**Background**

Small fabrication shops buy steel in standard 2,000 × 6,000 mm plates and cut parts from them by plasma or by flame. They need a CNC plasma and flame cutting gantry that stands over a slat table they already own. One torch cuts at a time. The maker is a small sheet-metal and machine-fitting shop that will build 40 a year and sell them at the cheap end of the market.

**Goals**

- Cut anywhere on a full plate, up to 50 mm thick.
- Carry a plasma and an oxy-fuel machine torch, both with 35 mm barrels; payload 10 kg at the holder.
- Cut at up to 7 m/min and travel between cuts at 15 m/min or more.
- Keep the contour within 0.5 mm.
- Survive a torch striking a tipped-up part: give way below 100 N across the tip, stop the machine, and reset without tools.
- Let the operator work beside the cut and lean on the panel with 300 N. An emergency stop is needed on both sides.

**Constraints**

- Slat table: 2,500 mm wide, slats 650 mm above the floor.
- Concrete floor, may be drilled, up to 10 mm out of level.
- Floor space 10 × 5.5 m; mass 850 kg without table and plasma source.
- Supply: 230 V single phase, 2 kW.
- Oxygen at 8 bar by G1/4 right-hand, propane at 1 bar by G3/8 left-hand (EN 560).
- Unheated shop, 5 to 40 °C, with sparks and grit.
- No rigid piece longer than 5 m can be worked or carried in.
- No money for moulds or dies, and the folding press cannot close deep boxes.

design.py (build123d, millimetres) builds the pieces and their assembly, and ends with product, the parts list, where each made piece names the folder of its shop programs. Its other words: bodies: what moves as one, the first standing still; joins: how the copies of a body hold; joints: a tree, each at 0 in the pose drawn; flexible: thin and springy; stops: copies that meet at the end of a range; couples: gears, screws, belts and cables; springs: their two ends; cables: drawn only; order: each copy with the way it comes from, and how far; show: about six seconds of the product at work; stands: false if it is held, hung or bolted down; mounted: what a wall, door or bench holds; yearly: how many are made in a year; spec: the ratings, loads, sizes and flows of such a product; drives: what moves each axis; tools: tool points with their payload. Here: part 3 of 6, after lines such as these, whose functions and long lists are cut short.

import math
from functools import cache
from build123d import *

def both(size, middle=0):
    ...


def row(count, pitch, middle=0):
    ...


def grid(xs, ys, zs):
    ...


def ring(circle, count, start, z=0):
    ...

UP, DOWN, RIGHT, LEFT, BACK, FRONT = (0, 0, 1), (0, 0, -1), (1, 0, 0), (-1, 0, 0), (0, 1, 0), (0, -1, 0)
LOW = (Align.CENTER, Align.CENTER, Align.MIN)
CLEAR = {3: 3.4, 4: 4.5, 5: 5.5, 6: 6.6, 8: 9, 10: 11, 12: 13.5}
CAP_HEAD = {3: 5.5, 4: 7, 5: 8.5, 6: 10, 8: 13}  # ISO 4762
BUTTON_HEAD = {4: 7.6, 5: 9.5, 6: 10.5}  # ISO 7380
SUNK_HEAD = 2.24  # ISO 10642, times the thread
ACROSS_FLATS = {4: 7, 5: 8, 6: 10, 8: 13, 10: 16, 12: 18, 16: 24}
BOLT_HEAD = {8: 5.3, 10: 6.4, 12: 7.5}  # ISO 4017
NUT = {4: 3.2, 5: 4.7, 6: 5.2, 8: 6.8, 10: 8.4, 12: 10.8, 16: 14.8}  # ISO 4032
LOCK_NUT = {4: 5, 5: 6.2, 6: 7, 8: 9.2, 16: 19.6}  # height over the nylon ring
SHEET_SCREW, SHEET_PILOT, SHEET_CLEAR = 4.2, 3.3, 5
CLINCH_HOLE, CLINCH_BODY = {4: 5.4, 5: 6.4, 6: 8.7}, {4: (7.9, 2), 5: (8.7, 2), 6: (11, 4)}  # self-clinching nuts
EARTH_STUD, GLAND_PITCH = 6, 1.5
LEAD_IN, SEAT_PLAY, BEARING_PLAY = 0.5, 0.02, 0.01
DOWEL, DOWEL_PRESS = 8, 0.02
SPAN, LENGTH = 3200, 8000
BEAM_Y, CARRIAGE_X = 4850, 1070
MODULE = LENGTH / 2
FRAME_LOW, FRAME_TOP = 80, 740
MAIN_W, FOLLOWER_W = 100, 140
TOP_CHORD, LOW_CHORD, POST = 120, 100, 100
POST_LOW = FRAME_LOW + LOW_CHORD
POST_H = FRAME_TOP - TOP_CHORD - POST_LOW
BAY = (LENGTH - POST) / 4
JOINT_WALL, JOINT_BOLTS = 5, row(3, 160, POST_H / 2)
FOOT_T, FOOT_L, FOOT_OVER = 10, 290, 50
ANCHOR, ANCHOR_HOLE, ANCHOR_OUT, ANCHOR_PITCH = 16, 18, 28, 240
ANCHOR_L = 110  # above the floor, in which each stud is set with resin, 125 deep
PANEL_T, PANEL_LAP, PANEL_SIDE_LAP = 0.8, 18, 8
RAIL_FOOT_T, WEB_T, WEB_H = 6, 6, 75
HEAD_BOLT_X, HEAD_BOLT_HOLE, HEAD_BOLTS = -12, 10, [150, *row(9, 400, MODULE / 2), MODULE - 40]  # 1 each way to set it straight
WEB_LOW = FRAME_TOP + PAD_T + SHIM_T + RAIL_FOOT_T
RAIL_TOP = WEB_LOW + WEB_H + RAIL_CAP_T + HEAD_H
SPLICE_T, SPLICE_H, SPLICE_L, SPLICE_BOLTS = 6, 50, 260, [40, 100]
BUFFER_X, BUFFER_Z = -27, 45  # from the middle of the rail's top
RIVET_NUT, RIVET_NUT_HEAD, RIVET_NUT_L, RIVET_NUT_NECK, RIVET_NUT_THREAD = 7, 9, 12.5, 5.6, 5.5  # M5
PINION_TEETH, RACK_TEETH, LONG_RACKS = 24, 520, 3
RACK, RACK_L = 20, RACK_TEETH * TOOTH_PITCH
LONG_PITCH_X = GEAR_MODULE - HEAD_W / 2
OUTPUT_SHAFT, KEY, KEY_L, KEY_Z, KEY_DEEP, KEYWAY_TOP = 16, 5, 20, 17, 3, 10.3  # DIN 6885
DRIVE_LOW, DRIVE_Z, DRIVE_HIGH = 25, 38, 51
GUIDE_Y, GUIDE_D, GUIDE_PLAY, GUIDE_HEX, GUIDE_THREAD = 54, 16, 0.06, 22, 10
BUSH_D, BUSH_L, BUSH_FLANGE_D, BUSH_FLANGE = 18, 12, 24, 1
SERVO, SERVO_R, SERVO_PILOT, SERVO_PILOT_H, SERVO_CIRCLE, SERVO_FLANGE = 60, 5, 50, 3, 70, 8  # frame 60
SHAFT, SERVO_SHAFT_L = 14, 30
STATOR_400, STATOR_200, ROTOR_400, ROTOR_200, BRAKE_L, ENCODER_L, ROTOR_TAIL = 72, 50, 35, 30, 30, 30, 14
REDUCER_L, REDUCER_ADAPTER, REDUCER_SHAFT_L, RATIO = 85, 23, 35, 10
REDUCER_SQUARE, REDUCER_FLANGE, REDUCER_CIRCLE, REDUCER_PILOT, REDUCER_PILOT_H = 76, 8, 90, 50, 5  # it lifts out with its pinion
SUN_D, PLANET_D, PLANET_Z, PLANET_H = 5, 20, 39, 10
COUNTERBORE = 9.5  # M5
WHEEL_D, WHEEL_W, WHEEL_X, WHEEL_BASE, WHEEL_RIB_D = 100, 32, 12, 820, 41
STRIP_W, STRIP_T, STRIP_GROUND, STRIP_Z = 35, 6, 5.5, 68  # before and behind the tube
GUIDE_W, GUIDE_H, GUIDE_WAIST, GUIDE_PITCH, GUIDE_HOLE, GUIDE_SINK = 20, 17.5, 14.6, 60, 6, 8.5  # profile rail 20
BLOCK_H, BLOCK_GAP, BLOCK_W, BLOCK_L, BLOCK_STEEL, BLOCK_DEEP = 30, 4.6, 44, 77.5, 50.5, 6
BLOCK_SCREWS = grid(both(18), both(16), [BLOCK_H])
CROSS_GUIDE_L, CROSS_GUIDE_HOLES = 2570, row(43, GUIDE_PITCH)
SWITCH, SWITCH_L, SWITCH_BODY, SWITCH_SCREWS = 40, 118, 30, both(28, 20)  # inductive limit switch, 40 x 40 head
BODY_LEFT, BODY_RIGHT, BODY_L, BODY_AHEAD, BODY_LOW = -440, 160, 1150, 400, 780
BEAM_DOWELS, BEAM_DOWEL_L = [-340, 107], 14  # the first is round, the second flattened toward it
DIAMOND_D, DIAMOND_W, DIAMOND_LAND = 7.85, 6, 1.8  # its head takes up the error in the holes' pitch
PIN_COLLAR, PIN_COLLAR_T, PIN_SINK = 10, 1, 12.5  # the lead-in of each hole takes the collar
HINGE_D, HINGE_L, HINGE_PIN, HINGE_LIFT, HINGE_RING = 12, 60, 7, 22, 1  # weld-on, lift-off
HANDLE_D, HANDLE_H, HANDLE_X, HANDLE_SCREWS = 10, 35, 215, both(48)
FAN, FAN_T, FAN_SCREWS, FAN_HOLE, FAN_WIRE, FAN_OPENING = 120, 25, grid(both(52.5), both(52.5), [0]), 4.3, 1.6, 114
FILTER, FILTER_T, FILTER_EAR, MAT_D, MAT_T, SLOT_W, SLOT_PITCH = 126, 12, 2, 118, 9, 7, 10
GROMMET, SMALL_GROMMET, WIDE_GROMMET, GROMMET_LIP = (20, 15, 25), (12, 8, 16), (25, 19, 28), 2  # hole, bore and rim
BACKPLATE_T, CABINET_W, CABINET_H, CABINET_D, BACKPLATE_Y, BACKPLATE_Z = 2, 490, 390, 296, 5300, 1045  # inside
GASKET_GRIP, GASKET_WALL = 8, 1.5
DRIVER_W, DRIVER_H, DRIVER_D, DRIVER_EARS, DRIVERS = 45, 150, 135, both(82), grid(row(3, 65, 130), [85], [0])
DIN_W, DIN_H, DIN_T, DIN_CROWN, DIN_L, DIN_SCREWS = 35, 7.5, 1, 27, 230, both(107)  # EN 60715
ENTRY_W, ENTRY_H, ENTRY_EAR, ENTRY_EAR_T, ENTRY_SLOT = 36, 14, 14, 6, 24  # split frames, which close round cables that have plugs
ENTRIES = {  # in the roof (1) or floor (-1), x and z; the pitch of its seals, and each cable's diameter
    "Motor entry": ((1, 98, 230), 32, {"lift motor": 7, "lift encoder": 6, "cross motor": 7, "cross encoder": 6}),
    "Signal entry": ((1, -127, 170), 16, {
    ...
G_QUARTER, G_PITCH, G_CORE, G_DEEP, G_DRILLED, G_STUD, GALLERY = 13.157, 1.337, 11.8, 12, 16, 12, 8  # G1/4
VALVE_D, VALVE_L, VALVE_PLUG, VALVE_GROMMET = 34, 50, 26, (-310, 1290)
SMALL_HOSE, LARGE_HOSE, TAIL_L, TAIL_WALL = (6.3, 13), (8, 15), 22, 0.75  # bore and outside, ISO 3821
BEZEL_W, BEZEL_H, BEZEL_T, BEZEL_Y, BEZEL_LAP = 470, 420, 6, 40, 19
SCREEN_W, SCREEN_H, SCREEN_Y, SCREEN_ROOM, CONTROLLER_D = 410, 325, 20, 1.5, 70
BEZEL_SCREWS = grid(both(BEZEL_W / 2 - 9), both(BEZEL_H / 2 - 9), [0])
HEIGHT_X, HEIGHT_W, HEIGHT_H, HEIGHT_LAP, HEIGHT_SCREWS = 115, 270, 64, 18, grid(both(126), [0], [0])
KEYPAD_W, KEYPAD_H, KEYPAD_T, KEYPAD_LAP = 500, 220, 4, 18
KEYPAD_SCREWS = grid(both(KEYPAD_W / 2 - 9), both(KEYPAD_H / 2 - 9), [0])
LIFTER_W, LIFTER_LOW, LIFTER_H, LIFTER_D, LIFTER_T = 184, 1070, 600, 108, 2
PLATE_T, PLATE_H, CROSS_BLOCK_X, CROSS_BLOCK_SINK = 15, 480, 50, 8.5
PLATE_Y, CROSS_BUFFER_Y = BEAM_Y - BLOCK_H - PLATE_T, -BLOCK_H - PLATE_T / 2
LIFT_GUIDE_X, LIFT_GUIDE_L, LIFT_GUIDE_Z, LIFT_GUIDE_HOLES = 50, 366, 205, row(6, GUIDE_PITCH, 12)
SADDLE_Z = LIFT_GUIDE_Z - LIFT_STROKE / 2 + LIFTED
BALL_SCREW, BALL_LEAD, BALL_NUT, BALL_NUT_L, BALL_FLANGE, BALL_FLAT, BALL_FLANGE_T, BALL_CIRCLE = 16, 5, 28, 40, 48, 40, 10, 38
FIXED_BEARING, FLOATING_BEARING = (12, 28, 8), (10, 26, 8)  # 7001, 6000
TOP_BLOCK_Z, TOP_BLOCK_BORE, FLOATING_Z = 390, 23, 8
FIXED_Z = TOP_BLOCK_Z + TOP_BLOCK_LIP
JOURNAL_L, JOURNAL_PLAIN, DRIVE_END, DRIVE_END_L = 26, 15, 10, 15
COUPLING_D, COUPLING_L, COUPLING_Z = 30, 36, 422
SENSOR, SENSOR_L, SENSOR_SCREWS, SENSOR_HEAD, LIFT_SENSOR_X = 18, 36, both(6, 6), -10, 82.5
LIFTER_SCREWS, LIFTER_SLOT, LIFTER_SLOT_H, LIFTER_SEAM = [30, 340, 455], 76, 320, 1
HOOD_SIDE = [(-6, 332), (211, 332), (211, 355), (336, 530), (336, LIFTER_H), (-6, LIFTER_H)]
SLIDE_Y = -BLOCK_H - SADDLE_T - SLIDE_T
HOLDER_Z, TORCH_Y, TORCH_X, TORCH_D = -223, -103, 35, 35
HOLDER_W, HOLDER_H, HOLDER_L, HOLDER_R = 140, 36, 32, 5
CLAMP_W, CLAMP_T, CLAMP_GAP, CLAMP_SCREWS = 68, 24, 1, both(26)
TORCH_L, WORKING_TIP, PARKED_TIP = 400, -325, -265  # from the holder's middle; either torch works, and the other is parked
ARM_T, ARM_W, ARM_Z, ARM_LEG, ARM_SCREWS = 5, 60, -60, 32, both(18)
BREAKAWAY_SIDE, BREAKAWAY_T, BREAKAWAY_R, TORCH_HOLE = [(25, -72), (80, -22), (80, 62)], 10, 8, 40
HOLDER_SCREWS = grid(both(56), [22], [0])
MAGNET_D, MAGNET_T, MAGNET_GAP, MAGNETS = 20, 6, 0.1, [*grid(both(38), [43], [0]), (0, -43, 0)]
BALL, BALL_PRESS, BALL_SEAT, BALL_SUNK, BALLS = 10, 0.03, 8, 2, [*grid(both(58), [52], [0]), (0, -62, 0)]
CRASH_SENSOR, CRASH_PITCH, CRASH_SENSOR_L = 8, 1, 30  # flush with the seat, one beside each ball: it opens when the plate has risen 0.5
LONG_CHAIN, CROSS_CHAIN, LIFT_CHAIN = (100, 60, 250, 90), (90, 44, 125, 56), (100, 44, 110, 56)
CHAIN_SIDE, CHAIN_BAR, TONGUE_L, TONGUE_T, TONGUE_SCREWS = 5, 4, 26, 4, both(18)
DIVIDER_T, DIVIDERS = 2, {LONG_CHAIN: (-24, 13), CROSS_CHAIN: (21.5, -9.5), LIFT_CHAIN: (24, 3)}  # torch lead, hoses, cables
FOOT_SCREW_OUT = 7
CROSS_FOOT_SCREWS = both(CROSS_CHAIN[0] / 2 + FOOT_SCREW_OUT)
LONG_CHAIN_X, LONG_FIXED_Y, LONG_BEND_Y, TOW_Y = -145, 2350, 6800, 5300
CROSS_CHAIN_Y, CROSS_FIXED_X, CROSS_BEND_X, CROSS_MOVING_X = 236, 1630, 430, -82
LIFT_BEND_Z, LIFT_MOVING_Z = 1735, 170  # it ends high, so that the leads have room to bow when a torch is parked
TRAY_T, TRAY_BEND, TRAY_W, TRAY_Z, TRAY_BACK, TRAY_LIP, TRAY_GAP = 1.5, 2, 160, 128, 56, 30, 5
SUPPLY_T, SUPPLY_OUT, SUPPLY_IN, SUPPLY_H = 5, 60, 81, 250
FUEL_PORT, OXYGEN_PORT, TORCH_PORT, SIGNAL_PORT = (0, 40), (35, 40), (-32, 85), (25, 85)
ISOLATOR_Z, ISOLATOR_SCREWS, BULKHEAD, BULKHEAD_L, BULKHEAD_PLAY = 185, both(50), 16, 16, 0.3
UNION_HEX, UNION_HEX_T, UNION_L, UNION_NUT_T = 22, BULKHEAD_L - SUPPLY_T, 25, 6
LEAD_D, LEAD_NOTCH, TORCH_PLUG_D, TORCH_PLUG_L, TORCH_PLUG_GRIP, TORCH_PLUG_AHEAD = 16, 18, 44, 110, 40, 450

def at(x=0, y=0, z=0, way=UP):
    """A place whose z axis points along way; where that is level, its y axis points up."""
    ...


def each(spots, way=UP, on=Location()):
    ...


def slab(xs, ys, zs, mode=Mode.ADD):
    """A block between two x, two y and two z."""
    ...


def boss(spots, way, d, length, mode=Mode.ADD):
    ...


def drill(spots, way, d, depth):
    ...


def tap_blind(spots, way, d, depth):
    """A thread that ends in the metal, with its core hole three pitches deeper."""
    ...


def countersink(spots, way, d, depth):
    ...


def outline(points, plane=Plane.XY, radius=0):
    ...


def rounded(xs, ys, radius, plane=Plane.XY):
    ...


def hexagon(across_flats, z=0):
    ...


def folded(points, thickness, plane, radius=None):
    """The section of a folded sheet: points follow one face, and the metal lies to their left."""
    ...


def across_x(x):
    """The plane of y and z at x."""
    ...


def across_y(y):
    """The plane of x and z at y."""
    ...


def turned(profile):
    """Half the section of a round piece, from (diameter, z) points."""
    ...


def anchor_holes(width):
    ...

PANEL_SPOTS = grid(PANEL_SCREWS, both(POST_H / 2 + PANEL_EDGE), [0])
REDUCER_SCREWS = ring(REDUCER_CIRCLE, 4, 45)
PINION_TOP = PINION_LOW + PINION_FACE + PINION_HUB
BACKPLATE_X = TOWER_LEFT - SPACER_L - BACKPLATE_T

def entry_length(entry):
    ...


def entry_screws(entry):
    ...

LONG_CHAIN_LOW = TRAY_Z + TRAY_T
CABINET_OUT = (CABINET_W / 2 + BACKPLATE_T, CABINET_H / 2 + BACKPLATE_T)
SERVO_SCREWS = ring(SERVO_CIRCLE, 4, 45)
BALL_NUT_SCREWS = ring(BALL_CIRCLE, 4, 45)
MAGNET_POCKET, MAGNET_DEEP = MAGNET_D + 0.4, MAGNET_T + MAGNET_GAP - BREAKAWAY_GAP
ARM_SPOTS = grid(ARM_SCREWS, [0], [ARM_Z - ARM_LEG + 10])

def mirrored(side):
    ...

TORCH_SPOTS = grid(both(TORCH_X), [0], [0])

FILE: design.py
@cache
def make_breakaway_plate():
    """Its weight and its magnets hold its three balls in the seat; z = 0 is its underside."""
    with BuildPart() as piece:
        extrude(outline(mirrored(BREAKAWAY_SIDE), radius=BREAKAWAY_R), BREAKAWAY_T, dir=UP)
        drill(TORCH_SPOTS, UP, TORCH_HOLE, BREAKAWAY_T)
        drill(BALLS, UP, BALL - BALL_PRESS, BALL / 2 + BALL_SUNK)
        drill(MAGNETS, UP, MAGNET_POCKET, MAGNET_DEEP)
        drill(MAGNETS, UP, CLEAR[4], BREAKAWAY_T)
        countersink(HOLDER_SCREWS, UP, 6, BREAKAWAY_T)
    return piece.part


CLAMP_SPOTS = [x + hole for x in both(TORCH_X) for hole in CLAMP_SCREWS]


@cache
def make_torch_holder():
    """y = 0 lies in the axes of the torches."""
    face = CLAMP_GAP / 2
    with BuildPart() as piece:
        with BuildSketch() as plan:
            Polygon(*mirrored([(HOLDER_W / 2, face), (HOLDER_W / 2, HOLDER_L)]), align=None)
            fillet(plan.vertices().group_by(Axis.Y)[-1], HOLDER_R)
            with Locations(*TORCH_SPOTS):
                Circle(TORCH_D / 2, mode=Mode.SUBTRACT)
        extrude(amount=HOLDER_H / 2, both=True)
        tap_blind([(x, y, -HOLDER_H / 2) for x, y, _ in HOLDER_SCREWS], UP, 6, 12)
        tap_blind(grid(CLAMP_SPOTS, [face], [0]), BACK, 6, 14)
    return piece.part


@cache
def make_torch_clamp():
    with BuildPart() as piece:
        with BuildSketch() as plan:
            with Locations((0, -CLAMP_GAP / 2)):
                Rectangle(CLAMP_W, CLAMP_T, align=(Align.CENTER, Align.MAX))
            fillet(plan.vertices().group_by(Axis.Y)[0], 2)
            Circle(TORCH_D / 2, mode=Mode.SUBTRACT)
        extrude(amount=HOLDER_H / 2, both=True)
        drill(grid(CLAMP_SCREWS, [0], [0]), FRONT, CLEAR[6], CLAMP_T + CLAMP_GAP)
    return piece.part


ARM_REACH = TORCH_Y + LIFT_CHAIN[1] / 2
ARM_CHAIN_Z = LIFT_MOVING_Z - TONGUE_L / 2


@cache
def make_chain_arm():
    with BuildPart() as piece:
        section = [(0, ARM_Z - ARM_LEG), (0, ARM_Z + ARM_T), (ARM_REACH + ARM_T, ARM_Z + ARM_T), (ARM_REACH + ARM_T, LIFT_MOVING_Z)]
        extrude(folded(section, ARM_T, Plane.YZ), ARM_W / 2, both=True)
        drill(ARM_SPOTS, FRONT, CLEAR[5], ARM_T)
        drill(grid(TONGUE_SCREWS, [ARM_REACH], [ARM_CHAIN_Z]), BACK, 5, ARM_T)
    return piece.part


COVER_HALF = LIFTER_W / 2 + LIFTER_T


@cache
def make_right_lifter_cover():
    """With its screws slackened, each half draws forward off them and comes away sideways."""
    back = PLATE_T + 2
    with BuildPart() as piece:
        section = [(LIFTER_SEAM / 2, -LIFTER_D), (COVER_HALF, -LIFTER_D), (COVER_HALF, back)]
        extrude(folded(section, LIFTER_T, Plane.XY), LIFTER_H - 2 * LIFTER_T - 0.5, dir=UP)
        slot = rounded(both(LIFTER_SLOT / 2), both(LIFTER_SLOT_H), 10, across_y(-LIFTER_D))
        extrude(slot, LIFTER_T, dir=BACK, mode=Mode.SUBTRACT)
        with BuildSketch(across_x(LIFTER_W / 2)):
            with Locations(*[(back, z) for z in LIFTER_SCREWS]):
                SlotCenterToCenter(2 * back - PLATE_T, CLEAR[4])
        extrude(amount=LIFTER_T, mode=Mode.SUBTRACT)
    return piece.part


@cache
def make_left_lifter_cover():
    with BuildPart() as piece:
        add(make_right_lifter_cover())
        mirror(about=Plane.YZ, mode=Mode.REPLACE)
    return piece.part


HOOD_HALF = COVER_HALF + LIFTER_T
CHAIN_BEHIND = CROSS_CHAIN_Y + BEAM_Y - PLATE_Y
LIFT_FIXED_Y = SLIDE_Y + TORCH_Y + 2 * LIFT_CHAIN[2]
HOOD_CROSS_SPOTS = grid([CROSS_MOVING_X + TONGUE_L / 2], [CHAIN_BEHIND + y for y in TONGUE_SCREWS], [LIFTER_H])
HOOD_LIFT_SPOTS = grid(TONGUE_SCREWS, [LIFT_FIXED_Y + LIFT_CHAIN[1] / 2 + TONGUE_L / 2], [LIFTER_H])


@cache
def make_carriage_hood():
    """Roofs the lifter and the cross drive, and tows both chains."""
    front, low, back, relief = HOOD_SIDE[0][0], HOOD_SIDE[0][1], HOOD_SIDE[4][0], 3 * LIFTER_T
    with BuildPart() as piece:
        section = [(COVER_HALF, LIFTER_H), (-HOOD_HALF, LIFTER_H), (-HOOD_HALF, low)]
        extrude(folded(section, LIFTER_T, across_y(front)), back - front, dir=BACK)
        extrude(outline(HOOD_SIDE, Plane.YZ), HOOD_HALF, both=True, mode=Mode.INTERSECT)
        section = [(back + relief, HOOD_SIDE[3][1]), (back + relief, LIFTER_H), (-LIFTER_D, LIFTER_H)]
        extrude(folded(section, LIFTER_T, Plane.YZ), HOOD_HALF - relief, both=True)
        width, height = CROSS_CHAIN[:2]
        slab((-HOOD_HALF, relief - HOOD_HALF), (CHAIN_BEHIND - width / 2 - 2, back), (LIFTER_H - height - 6, LIFTER_H), Mode.SUBTRACT)
        mouth = rounded(both(LIFT_CHAIN[0] / 2 - CHAIN_SIDE), both(LIFT_CHAIN[1] / 2 - CHAIN_BAR, LIFT_FIXED_Y), 3, Plane.XY.offset(LIFTER_H))
        extrude(mouth, LIFTER_T, dir=DOWN, mode=Mode.SUBTRACT)
        drill(grid([-HOOD_HALF], [PLATE_T / 2], LIFTER_SCREWS[1:]), RIGHT, CLEAR[4], LIFTER_T)
        drill(HOOD_CROSS_SPOTS, DOWN, CLEAR[5], LIFTER_T)
        drill(HOOD_LIFT_SPOTS, DOWN, SHEET_PILOT, LIFTER_T)
    return piece.part


@cache
def make_hood_cheek():
    """Welded on: the brake cannot fold both sides of so deep a hood."""
    with BuildPart() as piece:
        extrude(outline(HOOD_SIDE, across_x(COVER_HALF)), LIFTER_T, dir=RIGHT)
        drill(grid([COVER_HALF], [PLATE_T / 2], LIFTER_SCREWS[1:]), RIGHT, CLEAR[4], LIFTER_T)
    return piece.part


# ---------------------------------------------------------------- bought: fasteners and bearings


def shank(d, length):
    edge = min(0.12 * d, 0.6)
    return [(0, -length), (d - 2 * edge, -length), (d, edge - length)]


@cache
def cap_screw(d, length):
    head = CAP_HEAD[d]
    with BuildPart() as piece:
        revolve(turned([*shank(d, length), (d, 0), (head, 0), (head, 0.9 * d), (0.9 * head, d), (0, d)]), Axis.Z)
        extrude(hexagon(0.8 * d, d), -0.55 * d, mode=Mode.SUBTRACT)
    return piece.part


@cache
def button_screw(d, length):
    head, height = BUTTON_HEAD[d], 0.55 * d
    with BuildPart() as piece:
        revolve(turned([*shank(d, length), (d, 0), (head, 0), (head, height), (0, height)]), Axis.Z)
        fillet(piece.edges().group_by(Axis.Z)[-1], 0.85 * height)
        extrude(hexagon(0.62 * d, height), -0.6 * height, mode=Mode.SUBTRACT)
    return piece.part


@cache
def sunk_screw(d, length):
    head = SUNK_HEAD * d
    with BuildPart() as piece:
        revolve(turned([*shank(d, length), (d, (d - head) / 2), (head, 0), (0, 0)]), Axis.Z)
        extrude(hexagon(0.62 * d), -0.42 * d, mode=Mode.SUBTRACT)
    return piece.part


@cache
def sheet_screw(length):
    head, height, d = 8, 3.4, SHEET_SCREW
    with BuildPart() as piece:
        revolve(turned([(0, -length), (0.8, -length), (d, 0.8 * d - length), (d, 0), (head, 0), (head, height), (0, height)]), Axis.Z)
        fillet(piece.edges().group_by(Axis.Z)[-1], 1.5)
        for recess in ((4, 0.9), (0.9, 4)):
            slab(both(recess[0] / 2), both(recess[1] / 2), (height / 2, height), Mode.SUBTRACT)
    return piece.part


@cache
def set_screw(d, length):
    with BuildPart() as piece:
        revolve(turned([*shank(d, length), (d, 0), (0, 0)]), Axis.Z)
        extrude(hexagon(d / 2), -0.45 * d, mode=Mode.SUBTRACT)
    return piece.part


@cache
def nut(d, across_flats, height):
    edge = 0.062 * across_flats
    corners = across_flats + 2 * edge / math.tan(math.radians(30))
    with BuildPart() as piece:
        extrude(hexagon(across_flats), height)
        profile = [(d, 0), (across_flats - 0.1, 0), (corners, edge), (corners, height - edge), (across_flats - 0.1, height), (d, height)]
        revolve(turned(profile), Axis.Z, mode=Mode.INTERSECT)
    return piece.part


def hex_nut(d):
    return nut(d, ACROSS_FLATS[d], NUT[d])


@cache
def lock_nut(d):
    collar = [(d, NUT[d]), (0.94 * ACROSS_FLATS[d], NUT[d]), (0.8 * ACROSS_FLATS[d], LOCK_NUT[d]), (d, LOCK_NUT[d])]
    with BuildPart() as piece:
        add(hex_nut(d))
        revolve(turned(collar), Axis.Z)
    return piece.part


@cache
def rod(d, length):
    with BuildPart() as piece:
        revolve(turned([*shank(d, length), (d, 0), (0, 0)]), Axis.Z)
    return piece.part


@cache
def hex_bolt(d, length):
    with BuildPart() as piece:
        add(nut(d, ACROSS_FLATS[d], BOLT_HEAD[d]))
        revolve(turned([*shank(d, length), (d, BOLT_HEAD[d]), (0, BOLT_HEAD[d])]), Axis.Z)
    return piece.part


@cache
def bored(d, bore, length):
    """A washer, spacer, standoff or magnet."""
    with BuildPart() as piece:
        Cylinder(d / 2, length, align=LOW)
        if bore:
            Hole(bore / 2)
    return piece.part


@cache
def dowel(d, length):
    with BuildPart() as piece:
        Cylinder(d / 2, length, align=LOW)
        chamfer(piece.edges().filter_by(GeomType.CIRCLE), d / 10)
    return piece.part


@cache
def make_diamond_pin():
    """Round where it is pressed in, up to its collar; beyond that it bears only on a land above and below."""
    land_y = math.sqrt(DIAMOND_D**2 - DIAMOND_LAND**2) / 2
    flank = [(DIAMOND_LAND / 2, y) for y in (-DOWEL, -land_y)] + [(DIAMOND_W / 2, 0)] + [(DIAMOND_LAND / 2, y) for y in (land_y, DOWEL)]
    with BuildPart() as piece:
        add(dowel(DIAMOND_D, BEAM_DOWEL_L))
        extrude(outline(flank + [(-x, y) for x, y in flank[::-1]]), BEAM_DOWEL_L, dir=UP, mode=Mode.INTERSECT)
        add(dowel(DOWEL, STRIP_GROUND + PIN_COLLAR_T))
        boss([(0, 0, STRIP_GROUND)], UP, PIN_COLLAR, PIN_COLLAR_T)
    return piece.part


@cache
def make_rivet_nut():
    sunk, thread = (RIVET_NUT - RIVET_NUT_HEAD) / 2, RIVET_NUT_THREAD - RIVET_NUT_L
    outside = [(RIVET_NUT_HEAD, 0), (RIVET_NUT, sunk), (RIVET_NUT, -RIVET_NUT_L)]
    with BuildPart() as piece:
        revolve(turned([*outside, (5, -RIVET_NUT_L), (5, thread), (RIVET_NUT_NECK, thread), (RIVET_NUT_NECK, 0)]), Axis.Z)
    return piece.part


@cache
def clinch_nut(d):
    body, height = CLINCH_BODY[d]
    with BuildPart() as piece:
        revolve(turned([(d, -0.9), (CLINCH_HOLE[d], -0.9), (CLINCH_HOLE[d], 0), (body, 0), (body, height), (d, height)]), Axis.Z)
    return piece.part


@cache
def make_earth_stud():
    with BuildPart() as piece:
        Cylinder(EARTH_STUD / 2, 16, align=LOW)
        chamfer(piece.edges().group_by(Axis.Z)[-1], 0.6)
    return piece.part


@cache
def make_earth_tag():
    with BuildPart() as piece:
        Cylinder(6, 1, align=LOW)
        slab(both(2.5), (0, 14), (0, 1))
        boss([(0, 12, 2.5)], BACK, 5, 10)
        drill([(0, 0, 0)], UP, 6.4, 1)
    return piece.part


@cache
def inner_ring(bore, outside, width):
    return bored(bore + 0.32 * (outside - bore), bore, width)


@cache
def outer_ring(bore, outside, width):
    """With its balls and seals, which lie a little behind the faces."""
    inner, rim = bore + 0.32 * (outside - bore) + 0.1, outside - 0.3 * (outside - bore)
    edge = outside / 50
    side = [(inner, 0.3), (rim, 0.3), (rim, 0), (outside - 2 * edge, 0), (outside, edge)]
    with BuildPart() as piece:
        revolve(turned(side + [(d, width - z) for d, z in side[::-1]]), Axis.Z)
    return piece.part


@cache
def make_circlip():
    with BuildPart() as piece:
        with BuildSketch():
            with Locations((0, 0.36)):
                Circle(6.25)
            with Locations((0, -6)):
                RectangleRounded(8, 4, 1)
            Circle(4.8, mode=Mode.SUBTRACT)
            Rectangle(2, 10, align=(Align.CENTER, Align.MAX), mode=Mode.SUBTRACT)
        extrude(amount=1)
    return piece.part


@cache
def make_bush():
    low = BUSH_FLANGE - BUSH_L
    with BuildPart() as piece:
        profile = [
            (GUIDE_D, low), (BUSH_D - 1, low), (BUSH_D, low + 0.8), (BUSH_D, 0),
            (BUSH_FLANGE_D, 0), (BUSH_FLANGE_D, BUSH_FLANGE), (GUIDE_D, BUSH_FLANGE),
        ]
        revolve(turned(profile), Axis.Z)
    return piece.part


@cache
def make_key():
    with BuildPart() as piece:
        with BuildSketch():
            SlotOverall(KEY_L, KEY)
        extrude(amount=KEY)
    return piece.part


@cache
def make_ball():
    with BuildPart() as piece:
        Sphere(BALL / 2)
    return piece.part


@cache
def buffer(d, height, thread, stud):
    with BuildPart() as piece:
        Cylinder(d / 2, height, align=LOW)
        fillet(piece.edges().group_by(Axis.Z)[-1], d / 8)
        boss([(0, 0, 0)], DOWN, thread, stud)
    return piece.part


@cache
def gland(thread, across_flats, height, cable):
    with BuildPart() as piece:
        boss([(0, 0, 0)], UP, 1.11 * across_flats, height)
        fillet(piece.edges().group_by(Axis.Z)[-1], across_flats / 5)
        slab(both(across_flats), both(across_flats), (0, 5.5), Mode.SUBTRACT)
        extrude(hexagon(across_flats), 3.5)
        boss([(0, 0, -8)], UP, thread, 8 + 5.5)
        Hole(cable / 2)
    return piece.part


@cache
def grommet(hole, bore, lip, sheet):
    side = [(bore, GROMMET_LIP), (lip, GROMMET_LIP), (lip, 0), (hole, 0)]
    with BuildPart() as piece:
        revolve(turned(side + [(d, -sheet - z) for d, z in side[::-1]]), Axis.Z)
        fillet(piece.edges().filter_by(GeomType.CIRCLE).group_by(SortBy.RADIUS)[-1], 0.4 * GROMMET_LIP)
    return piece.part


# ---------------------------------------------------------------- bought: guides, screw, motors and reducers


def guide_section(play):
    w, waist, h = GUIDE_W / 2 + play, GUIDE_WAIST / 2 + play, GUIDE_H
    side = [(w, -play), (w, 0.45 * h), (waist, 0.58 * h), (waist, 0.68 * h), (w, 0.8 * h), (w, 0.95 * h + play), (w - 0.05 * h, h + play)]
    return outline(side + [(-y, z) for y, z in side[::-1]], Plane.YZ)


def guide_rail(length, holes):
    with BuildPart() as piece:
        extrude(guide_section(0), length / 2, both=True)
        with Locations(*grid(holes, [0], [GUIDE_H])):
            CounterBoreHole(GUIDE_HOLE / 2, COUNTERBORE / 2, GUIDE_SINK)
    return piece.part


@cache
def make_cross_guide():
    return guide_rail(CROSS_GUIDE_L, CROSS_GUIDE_HOLES)


@cache
def make_lift_guide():
    return guide_rail(LIFT_GUIDE_L, LIFT_GUIDE_HOLES)


@cache
def make_guide_block():
    with BuildPart() as piece:
        slab(both(BLOCK_STEEL / 2), both(BLOCK_W / 2), (BLOCK_GAP, BLOCK_H))
        slab(both(BLOCK_L / 2), both(BLOCK_W / 2 - 0.7), (BLOCK_GAP, BLOCK_H - 1.3))  # end caps with their wipers
        extrude(guide_section(0.05), BLOCK_L / 2, both=True, mode=Mode.SUBTRACT)
        drill(BLOCK_SCREWS, DOWN, 5, BLOCK_DEEP)
    return piece.part


BALL_THREAD = (FLOATING_Z + FLOATING_BEARING[2], FIXED_Z)
JOURNAL_THREAD = (FIXED_Z + JOURNAL_PLAIN, FIXED_Z + JOURNAL_L)


@cache
def make_ball_screw():
    journal, top = FLOATING_BEARING[0], JOURNAL_THREAD[1] + DRIVE_END_L
    low = [
        (0, FLOATING_Z - 3), (journal, FLOATING_Z - 3), (journal, FLOATING_Z - 1.1),
        (9.6, FLOATING_Z - 1.1), (9.6, FLOATING_Z), (journal, FLOATING_Z),
    ]
    thread = [(journal, BALL_THREAD[0]), (14.4, BALL_THREAD[0]), (BALL_SCREW, BALL_THREAD[0] + 0.8), (BALL_SCREW, FIXED_Z - 0.8), (14.4, FIXED_Z)]
    high = [
        (FIXED_BEARING[0], FIXED_Z), (FIXED_BEARING[0], JOURNAL_THREAD[1]), (DRIVE_END, JOURNAL_THREAD[1]),
        (DRIVE_END, top - LEAD_IN), (DRIVE_END - 1, top), (0, top),
    ]
    with BuildPart() as piece:
        revolve(turned(low + thread + high), Axis.Z)
    return piece.part

@cache
def make_ball_nut():
    with BuildPart() as piece:
        Cylinder(BALL_FLANGE / 2, BALL_FLANGE_T, align=LOW)
        Box(BALL_FLANGE, BALL_FLAT, BALL_FLANGE_T, align=LOW, mode=Mode.INTERSECT)
        boss([(0, 0, 0)], DOWN, BALL_NUT, BALL_NUT_L)
        Hole(BALL_SCREW / 2 + 0.05)
        drill(BALL_NUT_SCREWS + ring(BALL_CIRCLE, 2, 0), UP, CLEAR[5], BALL_FLANGE_T)
    return piece.part


@cache
def make_coupling():
    """Two slit clamp hubs with a bellows between them."""
    hub = 13
    with BuildPart() as piece:
        Cylinder(COUPLING_D / 2, COUPLING_L, align=LOW)
        for z in row(3, 3, COUPLING_L / 2):
            revolve(turned([(COUPLING_D - 6, z - 0.8), (COUPLING_D, z - 0.8), (COUPLING_D, z + 0.8), (COUPLING_D - 6, z + 0.8)]), Axis.Z, mode=Mode.SUBTRACT)
        drill([(0, 0, 0)], UP, DRIVE_END, COUPLING_L)
        drill([(0, 0, COUPLING_L)], DOWN, SHAFT, COUPLING_L / 2)
        for zs in ((0, hub), (COUPLING_L - hub, COUPLING_L)):
            slab((0, COUPLING_D), both(0.5), zs, Mode.SUBTRACT)
    return piece.part


def servo_section(z):
    """The square body, with its corners cut away for the screws."""
    with BuildSketch(Plane.XY.offset(z)) as section:
        Rectangle(SERVO, SERVO)
        with Locations(*SERVO_SCREWS):
            Circle(5.2, mode=Mode.SUBTRACT)
        with GridLocations(SERVO, SERVO, 2, 2):
            Rectangle(19, 19, rotation=45, mode=Mode.SUBTRACT)
    return section.sketch


@cache
def servo_stator(length, rotor):
    """The shaft points down from z = 0; the power socket is on the +x side."""
    top = SERVO_FLANGE + length
    with BuildPart() as piece:
        extrude(rounded(both(SERVO / 2), both(SERVO / 2), SERVO_R), SERVO_FLANGE)
        boss([(0, 0, 0)], DOWN, SERVO_PILOT, SERVO_PILOT_H)
        extrude(servo_section(SERVO_FLANGE), length)
        slab((SERVO / 2, SERVO / 2 + 14), both(9), (top - 24, top - 4))
        drill(SERVO_SCREWS, UP, CLEAR[5], SERVO_FLANGE)
        drill([(0, 0, top)], DOWN, SHAFT + 0.1, top + SERVO_PILOT_H)
        drill([(0, 0, SERVO_FLANGE + 2)], UP, rotor + 1, length - 10)
    return piece.part


@cache
def servo_rotor(length, rotor, tail):
    with BuildPart() as piece:
        boss([(0, 0, -SERVO_SHAFT_L)], UP, SHAFT, SERVO_SHAFT_L + SERVO_FLANGE + length + tail)
        chamfer(piece.edges().group_by(Axis.Z)[0], LEAD_IN)
        boss([(0, 0, SERVO_FLANGE + 2.05)], UP, rotor, length - 10.1)  # the magnets
    return piece.part


@cache
def make_servo_brake():
    with BuildPart() as piece:
        extrude(servo_section(0), BRAKE_L)
        Hole(SHAFT / 2 + 0.1)
    return piece.part


@cache
def make_servo_encoder():
    with BuildPart() as piece:
        extrude(servo_section(0), ENCODER_L)
        slab((SERVO / 2, SERVO / 2 + 14), both(9), (6, 22))
        drill([(0, 0, 0)], UP, SHAFT + 0.4, ENCODER_L / 2)
    return piece.part


REDUCER_BEARING_Z, REDUCER_BEARING = [-3, 20], (20, 42, 12)  # 6004
PLANETS = ring(SUN_D + PLANET_D + 0.2, 3, 0, PLANET_Z)


@cache
def make_reducer_housing():
    """The output points down from z = 0; the ring gear is the wall round the planets."""
    adapter, ring_gear = REDUCER_L - REDUCER_ADAPTER, SUN_D + 2 * PLANET_D + 0.4
    (front, rear), (_, seat, width), low = REDUCER_BEARING_Z, REDUCER_BEARING, -REDUCER_PILOT_H
    seats = [(36, low), (36, front), (seat, front), (seat, front + width), (38, front + width), (38, rear), (seat, rear), (seat, rear + width)]
    inside = [(0, low), *seats, (ring_gear, rear + width), (ring_gear, adapter - 8), (34, adapter - 8), (34, REDUCER_L - 4)]
    with BuildPart() as piece:
        Cylinder(SERVO / 2, adapter, align=LOW)
        extrude(rounded(both(REDUCER_SQUARE / 2), both(REDUCER_SQUARE / 2), SERVO_R), REDUCER_FLANGE)
        boss([(0, 0, 0)], DOWN, REDUCER_PILOT, REDUCER_PILOT_H)
        extrude(rounded(both(SERVO / 2), both(SERVO / 2), SERVO_R, Plane.XY.offset(adapter)), REDUCER_ADAPTER)
        revolve(turned([*inside, (SERVO_PILOT + 0.02, REDUCER_L - 4), (SERVO_PILOT + 0.02, REDUCER_L), (0, REDUCER_L)]), Axis.Z, mode=Mode.SUBTRACT)
        drill(REDUCER_SCREWS, UP, CLEAR[5], REDUCER_FLANGE)
        drill([(x, y, REDUCER_L) for x, y, _ in SERVO_SCREWS], DOWN, 5, 11)
    return piece.part


@cache
def make_reducer_carrier():
    journal, shoulder, top = REDUCER_BEARING[0] - 0.02, PINION_TOP - DRIVE_Z, REDUCER_BEARING_Z[1] + REDUCER_BEARING[2]
    profile = [
        (0, -REDUCER_SHAFT_L), (OUTPUT_SHAFT - 1, -REDUCER_SHAFT_L), (OUTPUT_SHAFT, LEAD_IN - REDUCER_SHAFT_L), (OUTPUT_SHAFT, shoulder),
        (journal, shoulder), (journal, top), (25, top), (25, top + 1),
    ]
    with BuildPart() as piece:
        revolve(turned([*profile, (42, top + 1), (42, PLANET_Z), (0, PLANET_Z)]), Axis.Z)
        boss(PLANETS, UP, 8, PLANET_H)
        with BuildSketch(across_x(OUTPUT_SHAFT / 2 - KEY_DEEP)):
            with Locations((0, KEY_Z - DRIVE_Z)):
                SlotOverall(KEY_L, KEY, rotation=90)
        extrude(amount=KEY, mode=Mode.SUBTRACT)
    return piece.part


@cache
def make_reducer_sun():
    """With the slit hub that clamps the motor's shaft."""
    hub = REDUCER_L - SERVO_SHAFT_L
    with BuildPart() as piece:
        boss([(0, 0, PLANET_Z + 0.5)], UP, SUN_D, hub - PLANET_Z - 1)
        boss([(0, 0, hub - 2)], UP, 30, SERVO_SHAFT_L - 4)
        drill([(0, 0, hub)], UP, SHAFT, SERVO_SHAFT_L)
        slab((0, 15), both(0.5), (hub + 8, REDUCER_L), Mode.SUBTRACT)
    return piece.part


# ---------------------------------------------------------------- bought: chains, torches and gas


@cache
def chain_links(size, lower, upper):
    """A drag chain whose bend lies about the y axis, toward -x; its two runs go toward +x."""
    width, height, radius, pitch = size
    bend = round(math.pi * radius / pitch)
    joints = [Location((lower - (k + 1) * pitch, -radius), 180) for k in range(int(lower / pitch - 0.4))]
    joints += [Rot(0, 0, 180 - k * 180 / bend) * Pos(0, radius) for k in range(1, bend)]
    joints += [Location((upper - (k + 1) * pitch, radius)) for k in reversed(range(int(upper / pitch - 0.4)))]
    with BuildSketch(Plane.XZ) as side:
        Circle(radius + height / 2)
        Circle(radius - height / 2, mode=Mode.SUBTRACT)
        Rectangle(2 * radius, 4 * radius, align=(Align.MIN, Align.CENTER), mode=Mode.SUBTRACT)
        for way, run in ((-1, lower), (1, upper)):
            with Locations((0, way * radius)):
                Rectangle(run, height, align=(Align.MIN, Align.CENTER))
        with Locations(*[joint * Pos(0, y) for joint in joints for y in both(height / 2)]):  # where links turn on each other
            Rectangle(0.06 * pitch, 0.5 * height, mode=Mode.SUBTRACT)
    with BuildSketch(Plane.XZ) as room:  # for the leads, and the gaps between the crossbars
        SlotCenterPoint((lower + upper, 0), (0, 0), 2 * (radius + height / 2 - CHAIN_BAR))
        SlotCenterPoint((lower + upper, 0), (0, 0), 2 * (radius - height / 2 + CHAIN_BAR), mode=Mode.SUBTRACT)
        with Locations(*joints):
            Rectangle(0.3 * pitch, height + 4)
    with BuildPart() as piece:
        extrude(Pos(0, width / 2) * side.sketch, width, dir=FRONT)
        extrude(Pos(0, width / 2 - CHAIN_SIDE) * room.sketch, width - 2 * CHAIN_SIDE, dir=FRONT, mode=Mode.SUBTRACT)
        for y in DIVIDERS[size]:  # one clips into each link
            extrude(Pos(0, y + DIVIDER_T / 2) * side.sketch, DIVIDER_T, dir=FRONT)
    return piece.part


def tongue(width, end, face, way, screws=TONGUE_SCREWS):
    """The bracket that runs on from a chain's end, flush with the face at that z."""
    slab((end - 10, end + TONGUE_L), both(width / 2), (face, face + way[2] * TONGUE_T))
    drill(grid([end + TONGUE_L / 2], screws, [face]), way, CLEAR[5], TONGUE_T)


LONG_RUNS = (LONG_BEND_Y - LONG_FIXED_Y, LONG_BEND_Y - TOW_Y)
CROSS_RUNS = (CROSS_FIXED_X - CROSS_BEND_X, CARRIAGE_X + CROSS_MOVING_X - CROSS_BEND_X)
LIFT_RUNS = (LIFT_BEND_Z - LIFTER_LOW - LIFTER_H, LIFT_BEND_Z - LIFTER_LOW - SADDLE_Z - LIFT_MOVING_Z)


def chain_part(size, runs, mode):
    width, _, radius, _ = size
    with BuildPart() as piece:
        add(chain_links(size, *runs))
        slab((0, runs[0]), both(width), (-2 * radius, 0), mode)
    return piece.part


def chain_run(size, runs, width, screws):
    _, height, radius, _ = size
    with BuildPart() as piece:
        add(chain_part(size, runs, Mode.INTERSECT))
        tongue(width, runs[0], -radius - height / 2, UP, screws)
    return piece.part


def chain_loop(size, runs, way):
    width, height, radius, _ = size
    with BuildPart() as piece:
        add(chain_part(size, runs, Mode.SUBTRACT))
        tongue(width, runs[1], radius - way[2] * height / 2, way)
    return piece.part


@cache
def make_long_chain_run():
    return chain_run(LONG_CHAIN, LONG_RUNS, LONG_CHAIN[0], TONGUE_SCREWS)


@cache
def make_long_chain_loop():
    return chain_loop(LONG_CHAIN, LONG_RUNS, DOWN)


@cache
def make_cross_chain_run():
    return chain_run(CROSS_CHAIN, CROSS_RUNS, CROSS_CHAIN[0] + 4 * FOOT_SCREW_OUT, CROSS_FOOT_SCREWS)


@cache
def make_cross_chain_loop():
    return chain_loop(CROSS_CHAIN, CROSS_RUNS, DOWN)


@cache
def make_lift_chain_run():
    width, height, radius, _ = LIFT_CHAIN
    with BuildPart() as piece:
        add(chain_part(LIFT_CHAIN, LIFT_RUNS, Mode.INTERSECT))
        outer = -radius - height / 2
        slab((LIFT_RUNS[0] - TONGUE_T, LIFT_RUNS[0]), both(width / 2), (outer - TONGUE_L, outer + CHAIN_BAR))
        drill(grid([LIFT_RUNS[0]], TONGUE_SCREWS, [outer - TONGUE_L / 2]), LEFT, CLEAR[5], TONGUE_T)
    return piece.part


@cache
def make_lift_chain_loop():
    return chain_loop(LIFT_CHAIN, LIFT_RUNS, UP)


PLASMA_CAP = 70


@cache
def make_plasma_torch():
    """The tip of its cap is z = 0."""
    profile = [(0, PLASMA_CAP), (TORCH_D, PLASMA_CAP), (TORCH_D, TORCH_L - 30), (28, TORCH_L - 26), (22, TORCH_L), (0, TORCH_L)]
    with BuildPart() as piece:
        revolve(turned(profile), Axis.Z)
    return piece.part


@cache
def make_plasma_cap():
    profile = [(0, 0), (5, 0), (20, 14), (24, 14), (24, 20), (32, 30), (TORCH_D + 3, 30), (TORCH_D + 3, PLASMA_CAP), (0, PLASMA_CAP)]
    with BuildPart() as piece:
        revolve(turned(profile), Axis.Z)
    return piece.part


@cache
def make_torch_plug():
    """The central plug on the torch's lead, for the plasma source; the lead leaves it at z = 0."""
    profile = [(0, 0), (22, 0), (34, 45), (34, TORCH_PLUG_L - 35), (TORCH_PLUG_D, TORCH_PLUG_L - 35), (TORCH_PLUG_D, TORCH_PLUG_L), (0, TORCH_PLUG_L)]
    with BuildPart() as piece:
        revolve(turned(profile), Axis.Z)
        drill([(0, 0, 0)], UP, LEAD_D, TORCH_PLUG_GRIP)
    return piece.part


FLAME_INLETS = ring(24, 3, 90, TORCH_L)


@cache
def make_flame_torch():
    """Its tip is z = 0; the head has two needle valves, and a flashback arrestor on each of its three inlets."""
    head = TORCH_L - 50
    profile = [
        (0, 0), (8, 0), (14, 40), (24, 40), (24, 58), (28, 58),
        (28, 85), (TORCH_D, 92), (TORCH_D, head), (44, head), (44, head + 24), (0, head + 24),
    ]
    with BuildPart() as piece:
        revolve(turned(profile), Axis.Z)
        boss(FLAME_INLETS, DOWN, 16, 28)
        for way in (FRONT, LEFT):
            boss([(0, 0, head + 12)], way, 8, 32)
            boss([(30 * way[0], 30 * way[1], head + 12)], way, 20, 8)
    return piece.part


def hose_tail(hose, z, way=UP):
    """For a hose of this bore, with the passage through the whole fitting."""
    boss([(0, 0, z)], way, hose[0], TAIL_L)
    Hole(hose[0] / 2 - TAIL_WALL)


@cache
def make_gas_valve():
    """Its inlet is screwed in at z = 0; the coil lies round the passage, and is turned to its cable afterwards."""
    with BuildPart() as piece:
        boss([(0, 0, 0)], DOWN, G_QUARTER, G_STUD)
        extrude(hexagon(19), 10)
        boss([(0, 0, 10)], UP, VALVE_D, VALVE_L - 10)
        slab(both(10), both(10, -VALVE_PLUG), (14, VALVE_L - 8))
        hose_tail(SMALL_HOSE, VALVE_L)
    return piece.part


@cache
def inlet_tail(hose):
    with BuildPart() as piece:
        boss([(0, 0, 0)], DOWN, G_QUARTER, G_STUD)
        extrude(hexagon(17), 6)
        hose_tail(hose, 6)
    return piece.part


@cache
def gas_union(d, hose):
    """EN 560: G1/4 right-hand for oxygen, G3/8 left-hand for fuel gas. Its one thread takes the lock nut, then the supply hose's nut."""
    with BuildPart() as piece:
        boss([(0, 0, 0)], DOWN, d, UNION_L)
        extrude(hexagon(UNION_HEX), UNION_HEX_T)
        hose_tail(hose, UNION_HEX_T)
    return piece.part


@cache
def make_signal_socket():
    """It is nutted into a panel, whose face is z = 0."""
    with BuildPart() as piece:
        boss([(0, 0, 0)], DOWN, BULKHEAD, BULKHEAD_L)
        extrude(hexagon(22), 5)
        boss([(0, 0, 5)], UP, BULKHEAD, 14)
        boss([(0, 0, -BULKHEAD_L)], DOWN, 13, TAIL_L)  # the sealed shell over its contacts
    return piece.part


# ---------------------------------------------------------------- bought: electrics


@cache
def make_limit_switch():
    """Its back is z = 0; the head, at x = -SWITCH, senses toward +z, and the plug is at the other end."""
    with BuildPart() as piece:
        slab(both(SWITCH / 2, -SWITCH), both(SWITCH / 2), (0, SWITCH))
        slab((-SWITCH / 2, SWITCH_L - 1.5 * SWITCH), both(SWITCH / 2), (0, SWITCH_BODY))
        fillet(piece.edges().filter_by(Axis.X), 2)
        boss([(SWITCH_L - 1.5 * SWITCH, 0, SWITCH_BODY / 2)], RIGHT, 15, 16)
        drill(grid(SWITCH_SCREWS, [0], [0]), UP, CLEAR[4], SWITCH_BODY)
    return piece.part


@cache
def make_sensor():
    """Its head lies toward -y."""
    with BuildPart() as piece:
        Box(SENSOR, SENSOR_L, SENSOR, align=LOW)
        fillet(piece.edges().filter_by(Axis.Y), 1)
        drill(grid([0], SENSOR_SCREWS, [0]), UP, CLEAR[3], SENSOR)
    return piece.part


@cache
def make_crash_sensor():
    """Its face is z = 0."""
    with BuildPart() as piece:
        boss([(0, 0, 0)], DOWN, CRASH_SENSOR, CRASH_SENSOR_L)
        chamfer(piece.edges().filter_by(GeomType.CIRCLE), LEAD_IN)
    return piece.part


@cache
def make_stop_body():
    with BuildPart() as piece:
        Cylinder(14.75, 11, align=LOW)
        fillet(piece.edges().group_by(Axis.Z)[-1], 1.2)
        boss([(0, 0, 0)], DOWN, 22, 13)
    return piece.part


@cache
def make_stop_head():
    with BuildPart() as piece:
        boss([(0, 0, 20)], UP, 40, 19)
        fillet(piece.edges().group_by(Axis.Z)[-1], 9.5)
        boss([(0, 0, 11)], UP, 18, 9)
    return piece.part


@cache
def make_stop_contacts():
    with BuildPart() as piece:
        slab(both(14.75), both(14.75), (-19, -13))
        for x in both(5):
            slab(both(4.85, x), both(19), (-47, -19))
    return piece.part


@cache
def make_push_button():
    with BuildPart() as piece:
        revolve(turned([(0, -38), (18, -38), (18, -16), (22, -16), (22, 0), (29, 0), (29, 3), (25, 6), (21, 6), (21, 8), (0, 8)]), Axis.Z)
    return piece.part


@cache
def make_controller():
    """Its bezel lies on z = 0."""
    with BuildPart() as piece:
        extrude(rounded(both(BEZEL_W / 2), both(BEZEL_H / 2), 6), BEZEL_T)
        slab(both(BEZEL_W / 2 - BEZEL_LAP - 2), both(BEZEL_H / 2 - BEZEL_LAP - 2), (-CONTROLLER_D, 0))
        slab(both(SCREEN_W / 2 + SCREEN_ROOM), both(SCREEN_H / 2 + SCREEN_ROOM, SCREEN_Y), (BEZEL_T - 4, BEZEL_T), Mode.SUBTRACT)
        with BuildSketch(Plane.XY.offset(BEZEL_T)):  # function keys
            with Locations((0, 36 - BEZEL_H / 2)):
                with GridLocations(46, 1, 8, 1):
                    RectangleRounded(34, 22, 3)
        extrude(amount=2)
        drill(BEZEL_SCREWS, UP, SHEET_CLEAR, BEZEL_T)
    return piece.part


@cache
def make_screen():
    with BuildPart() as piece:
        slab(both(SCREEN_W / 2), both(SCREEN_H / 2, SCREEN_Y), (BEZEL_T - 4, BEZEL_T - 1))
    return piece.part


@cache
def make_height_control():
    with BuildPart() as piece:
        extrude(rounded(both(HEIGHT_W / 2), both(HEIGHT_H / 2), 4), KEYPAD_T)
        slab(both(HEIGHT_W / 2 - HEIGHT_LAP - 2), both(HEIGHT_H / 2 - 8), (-90, 0))
        slab((-105, -25), both(15), (KEYPAD_T - 1, KEYPAD_T), Mode.SUBTRACT)  # arc volts
        boss(grid(row(3, 40, 50), [0], [KEYPAD_T]), UP, 20, 14)
        drill(HEIGHT_SCREWS, UP, SHEET_CLEAR, KEYPAD_T)
    return piece.part


def keys():
    """Nine jog keys on the left, and the letters and numbers beside them."""
    with BuildSketch() as caps:
        with Locations((-150, 0)):
            with GridLocations(48, 48, 3, 3):
                RectangleRounded(32, 32, 5)
        with Locations((80, 0)):
            with GridLocations(32, 36, 9, 5):
                Rectangle(17, 17)
    return caps.sketch


@cache
def make_keypad():
    with BuildPart() as piece:
        extrude(rounded(both(KEYPAD_W / 2), both(KEYPAD_H / 2), 6), KEYPAD_T)
        slab(both(KEYPAD_W / 2 - KEYPAD_LAP - 2), both(KEYPAD_H / 2 - KEYPAD_LAP - 2), (-20, 0))
        slab(both(KEYPAD_W / 2 - KEYPAD_LAP - 6), both(KEYPAD_H / 2 - KEYPAD_LAP - 6), (-2, 0), Mode.SUBTRACT)
        extrude(keys(), KEYPAD_T, mode=Mode.SUBTRACT)
        drill(KEYPAD_SCREWS, UP, SHEET_CLEAR, KEYPAD_T)
    return piece.part


@cache
def make_key_mat():
    with BuildPart() as piece:
        slab(both(KEYPAD_W / 2 - KEYPAD_LAP - 6), both(KEYPAD_H / 2 - KEYPAD_LAP - 6), (-2, 0))
        extrude(keys(), KEYPAD_T + 2)
    return piece.part


@cache
def make_fan():
    with BuildPart() as piece:
        extrude(rounded(both(FAN / 2), both(FAN / 2), 6), FAN_T)
        Hole(FAN / 2 - 2)
        Cylinder(21, FAN_T - 2, align=LOW)
        with PolarLocations(FAN / 4 + 4, 4, 45):
            Box(FAN / 2 - 6, 5, 3, align=LOW)
        with Locations((0, 0, FAN_T / 2 + 1)):
            with PolarLocations(37, 7):
                Box(36, 26, 1.5, rotation=(35, 0, 0))
        drill(FAN_SCREWS, UP, FAN_HOLE, FAN_T)
    return piece.part


@cache
def make_fan_guard():
    with BuildPart() as piece:
        with BuildSketch():
            for radius in row(7, 8, 34)[::-1]:
                Circle(radius + FAN_WIRE / 2)
                Circle(radius - FAN_WIRE / 2, mode=Mode.SUBTRACT)
            for turn in both(45):
                Rectangle(math.dist(FAN_SCREWS[0], FAN_SCREWS[-1]), FAN_WIRE, rotation=turn)
            with Locations(*FAN_SCREWS):
                Circle(CLEAR[4] / 2 + FAN_WIRE)
                Circle(CLEAR[4] / 2, mode=Mode.SUBTRACT)
        extrude(amount=FAN_WIRE)
    return piece.part


@cache
def make_filter_grille():
    """It lies on z = 0, and holds its mat against the sheet."""
    with BuildPart() as piece:
        extrude(rounded(both(FILTER / 2), both(FILTER / 2), 6), FILTER_T)
        drill([(0, 0, 0)], UP, MAT_D, MAT_T)
        with BuildSketch():
            with GridLocations(1, SLOT_PITCH, 1, 11):
                Rectangle(FAN_OPENING, SLOT_W)
            Circle(FAN_OPENING / 2, mode=Mode.INTERSECT)
            Rectangle(3, FAN_OPENING, mode=Mode.SUBTRACT)
        extrude(amount=FILTER_T, mode=Mode.SUBTRACT)
        drill(FAN_SCREWS, UP, CLEAR[4], FILTER_T)
        drill([(x, y, FILTER_EAR) for x, y, _ in FAN_SCREWS], UP, 10, FILTER_T)
    return piece.part


def on_barrel(y):
    """The hinge lies on z = 0 with its axis along y, and its halves meet at y = 0."""
    return [(0, y, HINGE_D / 2)]


def hinge_half(way):
    with BuildPart() as piece:
        boss(on_barrel(way[1] * HINGE_RING / 2), way, HINGE_D, (HINGE_L - HINGE_RING) / 2)
        fillet(piece.edges().filter_by(GeomType.CIRCLE).sort_by(Axis((0, 0, 0), way))[-1], 0.36 * HINGE_D)
    return piece.part


@cache
def make_hinge_pin():
    with BuildPart() as piece:
        add(hinge_half(FRONT))
        boss(on_barrel(-HINGE_RING), BACK, HINGE_PIN, HINGE_LIFT + HINGE_RING)
        chamfer(piece.edges().filter_by(GeomType.CIRCLE).sort_by(Axis.Y)[-1], 0.15 * HINGE_PIN)
    return piece.part


@cache
def make_hinge_socket():
    with BuildPart() as piece:
        add(hinge_half(BACK))
        drill(on_barrel(0), BACK, HINGE_PIN + 0.2, HINGE_LIFT + 1)
    return piece.part


@cache
def make_hinge_ring():
    with BuildPart() as piece:
        boss(on_barrel(0.02 - HINGE_RING / 2), BACK, HINGE_D, HINGE_RING - 0.04)
        drill(on_barrel(-HINGE_RING), BACK, HINGE_PIN + 0.2, 2 * HINGE_RING)
    return piece.part


@cache
def make_door_handle():
    low, high = HANDLE_SCREWS
    with BuildPart() as piece:
        with BuildLine(Plane.YZ) as bow:
            FilletPolyline((low, 0), (low, HANDLE_H), (high, HANDLE_H), (high, 0), radius=1.2 * HANDLE_D)
        with BuildSketch():
            with Locations((0, low)):
                Circle(HANDLE_D / 2)
        sweep(path=bow.line)
        drill(grid([0], HANDLE_SCREWS, [0]), UP, 4, 10)
    return piece.part


@cache
def make_door_gasket():
    """Pushed on the cabinet's rim, which is z = 0; drawn as the shut door squeezes it."""
    inner, outer = (CABINET_W / 2, CABINET_H / 2), CABINET_OUT
    with BuildPart() as piece:
        slab(both(outer[0] + GASKET_WALL), both(outer[1] + GASKET_WALL), (-GASKET_GRIP, BACKPLATE_X - BODY_LEFT - CABINET_D))
        slab(both(outer[0]), both(outer[1]), (-GASKET_GRIP, 0), Mode.SUBTRACT)
        slab(both(inner[0]), both(inner[1]), (-GASKET_GRIP, 0))
        slab(both(inner[0] - GASKET_WALL), both(inner[1] - GASKET_WALL), both(GASKET_GRIP), Mode.SUBTRACT)
    return piece.part


@cache
def cable_entry(entry):
    (_, pitch, leads), half = ENTRIES[entry], entry_length(entry) / 2
    with BuildPart() as piece:
        extrude(rounded(both(half + ENTRY_EAR), both(ENTRY_W / 2), 4), ENTRY_EAR_T)
        extrude(rounded(both(half + 1), both(ENTRY_W / 2 - 2), 2), ENTRY_H)
        for x, d in zip(row(len(leads), pitch), leads.values()):
            drill([(x, 0, 0)], UP, d, ENTRY_H)
        drill(grid(entry_screws(entry), [0], [0]), UP, SHEET_CLEAR, ENTRY_EAR_T)
    return piece.part


@cache
def make_servo_drive():
    with BuildPart() as piece:
        Box(DRIVER_W, DRIVER_H, DRIVER_D, align=LOW)
        Box(DRIVER_W, 2 * DRIVER_EARS[1] + 12, 4, align=LOW)
        with Locations(*grid([-DRIVER_W / 2], [0], row(8, 13, DRIVER_D / 2))):  # cooling fins
            Box(16, DRIVER_H, 7, mode=Mode.SUBTRACT)
        with Locations(*grid([0], row(4, 34), [DRIVER_D])):  # mains, motor, encoder and bus sockets
            Box(14, 26, 12, align=LOW)
        drill(grid([0], DRIVER_EARS, [0]), UP, CLEAR[4], 4)
    return piece.part


def din_section(play):
    crown, brim = DIN_CROWN / 2 + play, DIN_W / 2 + play
    side = [(crown, -play), (crown, DIN_H - DIN_T - play), (brim, DIN_H - DIN_T - play), (brim, DIN_H + play)]
    return outline(side + [(-y, z) for y, z in side[::-1]], Plane.YZ)


@cache
def make_din_rail():
    with BuildPart() as piece:
        extrude(din_section(0), DIN_L / 2, both=True)
        slab(both(DIN_L / 2), both(DIN_CROWN / 2 - DIN_T), (DIN_T, DIN_H), Mode.SUBTRACT)
        drill(grid(DIN_SCREWS, [0], [0]), UP, CLEAR[4], DIN_T)
    return piece.part


@cache
def din_device(width, height, depth, poles):
    """A case that clips on the mounting rail, with a row of terminals above and below its nose."""
    shoulder = 0.7 * depth
    with BuildPart() as piece:
        slab(both(width / 2), both(height / 2), (3, shoulder))
        slab(both(width / 2), both(height / 2 - 20), (shoulder, depth))
        drill(grid(row(poles, width / poles), both(height / 2 - 10), [shoulder]), DOWN, min(7, 0.7 * width / poles), 5)
        extrude(din_section(0), width / 2, both=True, mode=Mode.SUBTRACT)
    return piece.part


@cache
def make_isolator():
    with BuildPart() as piece:
        extrude(rounded(both(36), both(42), 5), 75)
        slab(both(15), both(ISOLATOR_SCREWS[1] + 7), (0, 4))
        boss([(22, -42, 40)], FRONT, 24, 18)  # gland of the supply cord
        drill(grid([0], ISOLATOR_SCREWS, [0]), UP, CLEAR[4], 4)
        drill([(0, 0, 0)], UP, 20, 5)  # the cable to the bridge leaves here
    return piece.part


@cache
def make_isolator_knob():
    with BuildPart() as piece:
        boss([(0, 0, 75)], UP, 50, 6)
        slab(both(6), both(24), (81, 99))
    return piece.part


# ---------------------------------------------------------------- where the copies go


def within(frames, places):
    return [frame * place for frame in frames for place in places]


def shifted(spots, x=0, y=0, z=0):
    return [(a + x, b + y, c + z) for a, b, c in spots]


HERE, ABOUT = Location(), Rot(0, 0, 180)
FOLLOWER_X = SPAN + WHEEL_X
MAIN_MODULES = [at(0, MODULE), at(0, MODULE) * ABOUT]
FOLLOWER_MODULES = [at(FOLLOWER_X, MODULE), at(FOLLOWER_X, MODULE) * ABOUT]
PLACES = {}

for side, modules, width in (("Main", MAIN_MODULES, MAIN_W), ("Follower", FOLLOWER_MODULES, FOLLOWER_W)):
    feet = [modules[0]] + within(modules, each(grid([0], [BAY, 2 * BAY], [0])))
    anchors = within(feet, each(anchor_holes(width)))
    bolts = grid([0], [0], [POST_LOW + z for z in JOINT_BOLTS])
    PLACES |= {
        f"{side} top chord": within(modules, [at(z=FRAME_TOP - TOP_CHORD / 2)]),
        f"{side} low chord": within(modules, [at(z=FRAME_LOW + LOW_CHORD / 2)]),
        f"{side} post": within(modules, each(grid([0], [BAY, 2 * BAY], [POST_LOW]))),
        f"{side} joint post": within(modules, [at(z=POST_LOW)]),
        f"{side} end plate": within(modules, [at(0, MODULE, FRAME_LOW, BACK)]),
        f"{side} foot plate": within(feet, [at(z=FRAME_LOW - FOOT_T)]),
    }
    for name, places in {
        "Anchor stud": within(anchors, [at(z=ANCHOR_L)]),
        "Levelling nut": within(anchors, [at(z=FRAME_LOW - FOOT_T - NUT[ANCHOR])]),
        "Anchor nut": within(anchors, [at(z=FRAME_LOW)]),
        "Joint bolt": each(shifted(bolts, y=JOINT_WALL), BACK, modules[0]),
        "Joint nut": each(shifted(bolts, y=-JOINT_WALL), FRONT, modules[0]),
        "Panel": [modules[0] * at(way[0] * width / 2, y, POST_LOW + POST_H / 2, way) for way in (LEFT, RIGHT) for y in row(4, BAY)],
    }.items():
        PLACES[name] = PLACES.get(name, []) + places

TRAYED = PLACES["Panel"][1:4]
TRAY_SCREWS = [(x, y, PANEL_T + TRAY_T) for x, y, _ in PANEL_SPOTS if y < 0]
RACKS = [at(LONG_PITCH_X, y, RAIL_TOP) * Rot(0, 0, 90) for y in row(LONG_RACKS, RACK_L, MODULE)]
WEB_MID, SPLICE_OUT = WEB_LOW + WEB_H / 2, WEB_T / 2 + SPLICE_T
SUPPLY = at(-MAIN_W / 2 - SUPPLY_IN, MODULE - BAY, LONG_CHAIN_LOW)
ISOLATOR = SUPPLY * at(0, -SUPPLY_T, ISOLATOR_Z, FRONT)
LONG_BUFFERS = [at(BUFFER_X, y, RAIL_TOP + BUFFER_Z, way) for y, way in ((0, BACK), (LENGTH, FRONT))]
SMALL_PORTS = [(x, 0, z) for x, z in (FUEL_PORT, OXYGEN_PORT, SIGNAL_PORT)]
PORT_BACKS, PORT_FRONTS = each(SMALL_PORTS, BACK, SUPPLY), each(shifted(SMALL_PORTS, y=-SUPPLY_T), FRONT, SUPPLY)
TORCH_PLUG = at(SUPPLY.position.X + TORCH_PORT[0], SUPPLY.position.Y - TORCH_PLUG_AHEAD, TORCH_PLUG_D / 2, FRONT)
CAP_LOW = WEB_LOW + WEB_H
HEAD_WASHERS = each(grid([HEAD_BOLT_X], [MODULE + way * y for way in (1, -1) for y in HEAD_BOLTS], [CAP_LOW]), DOWN)
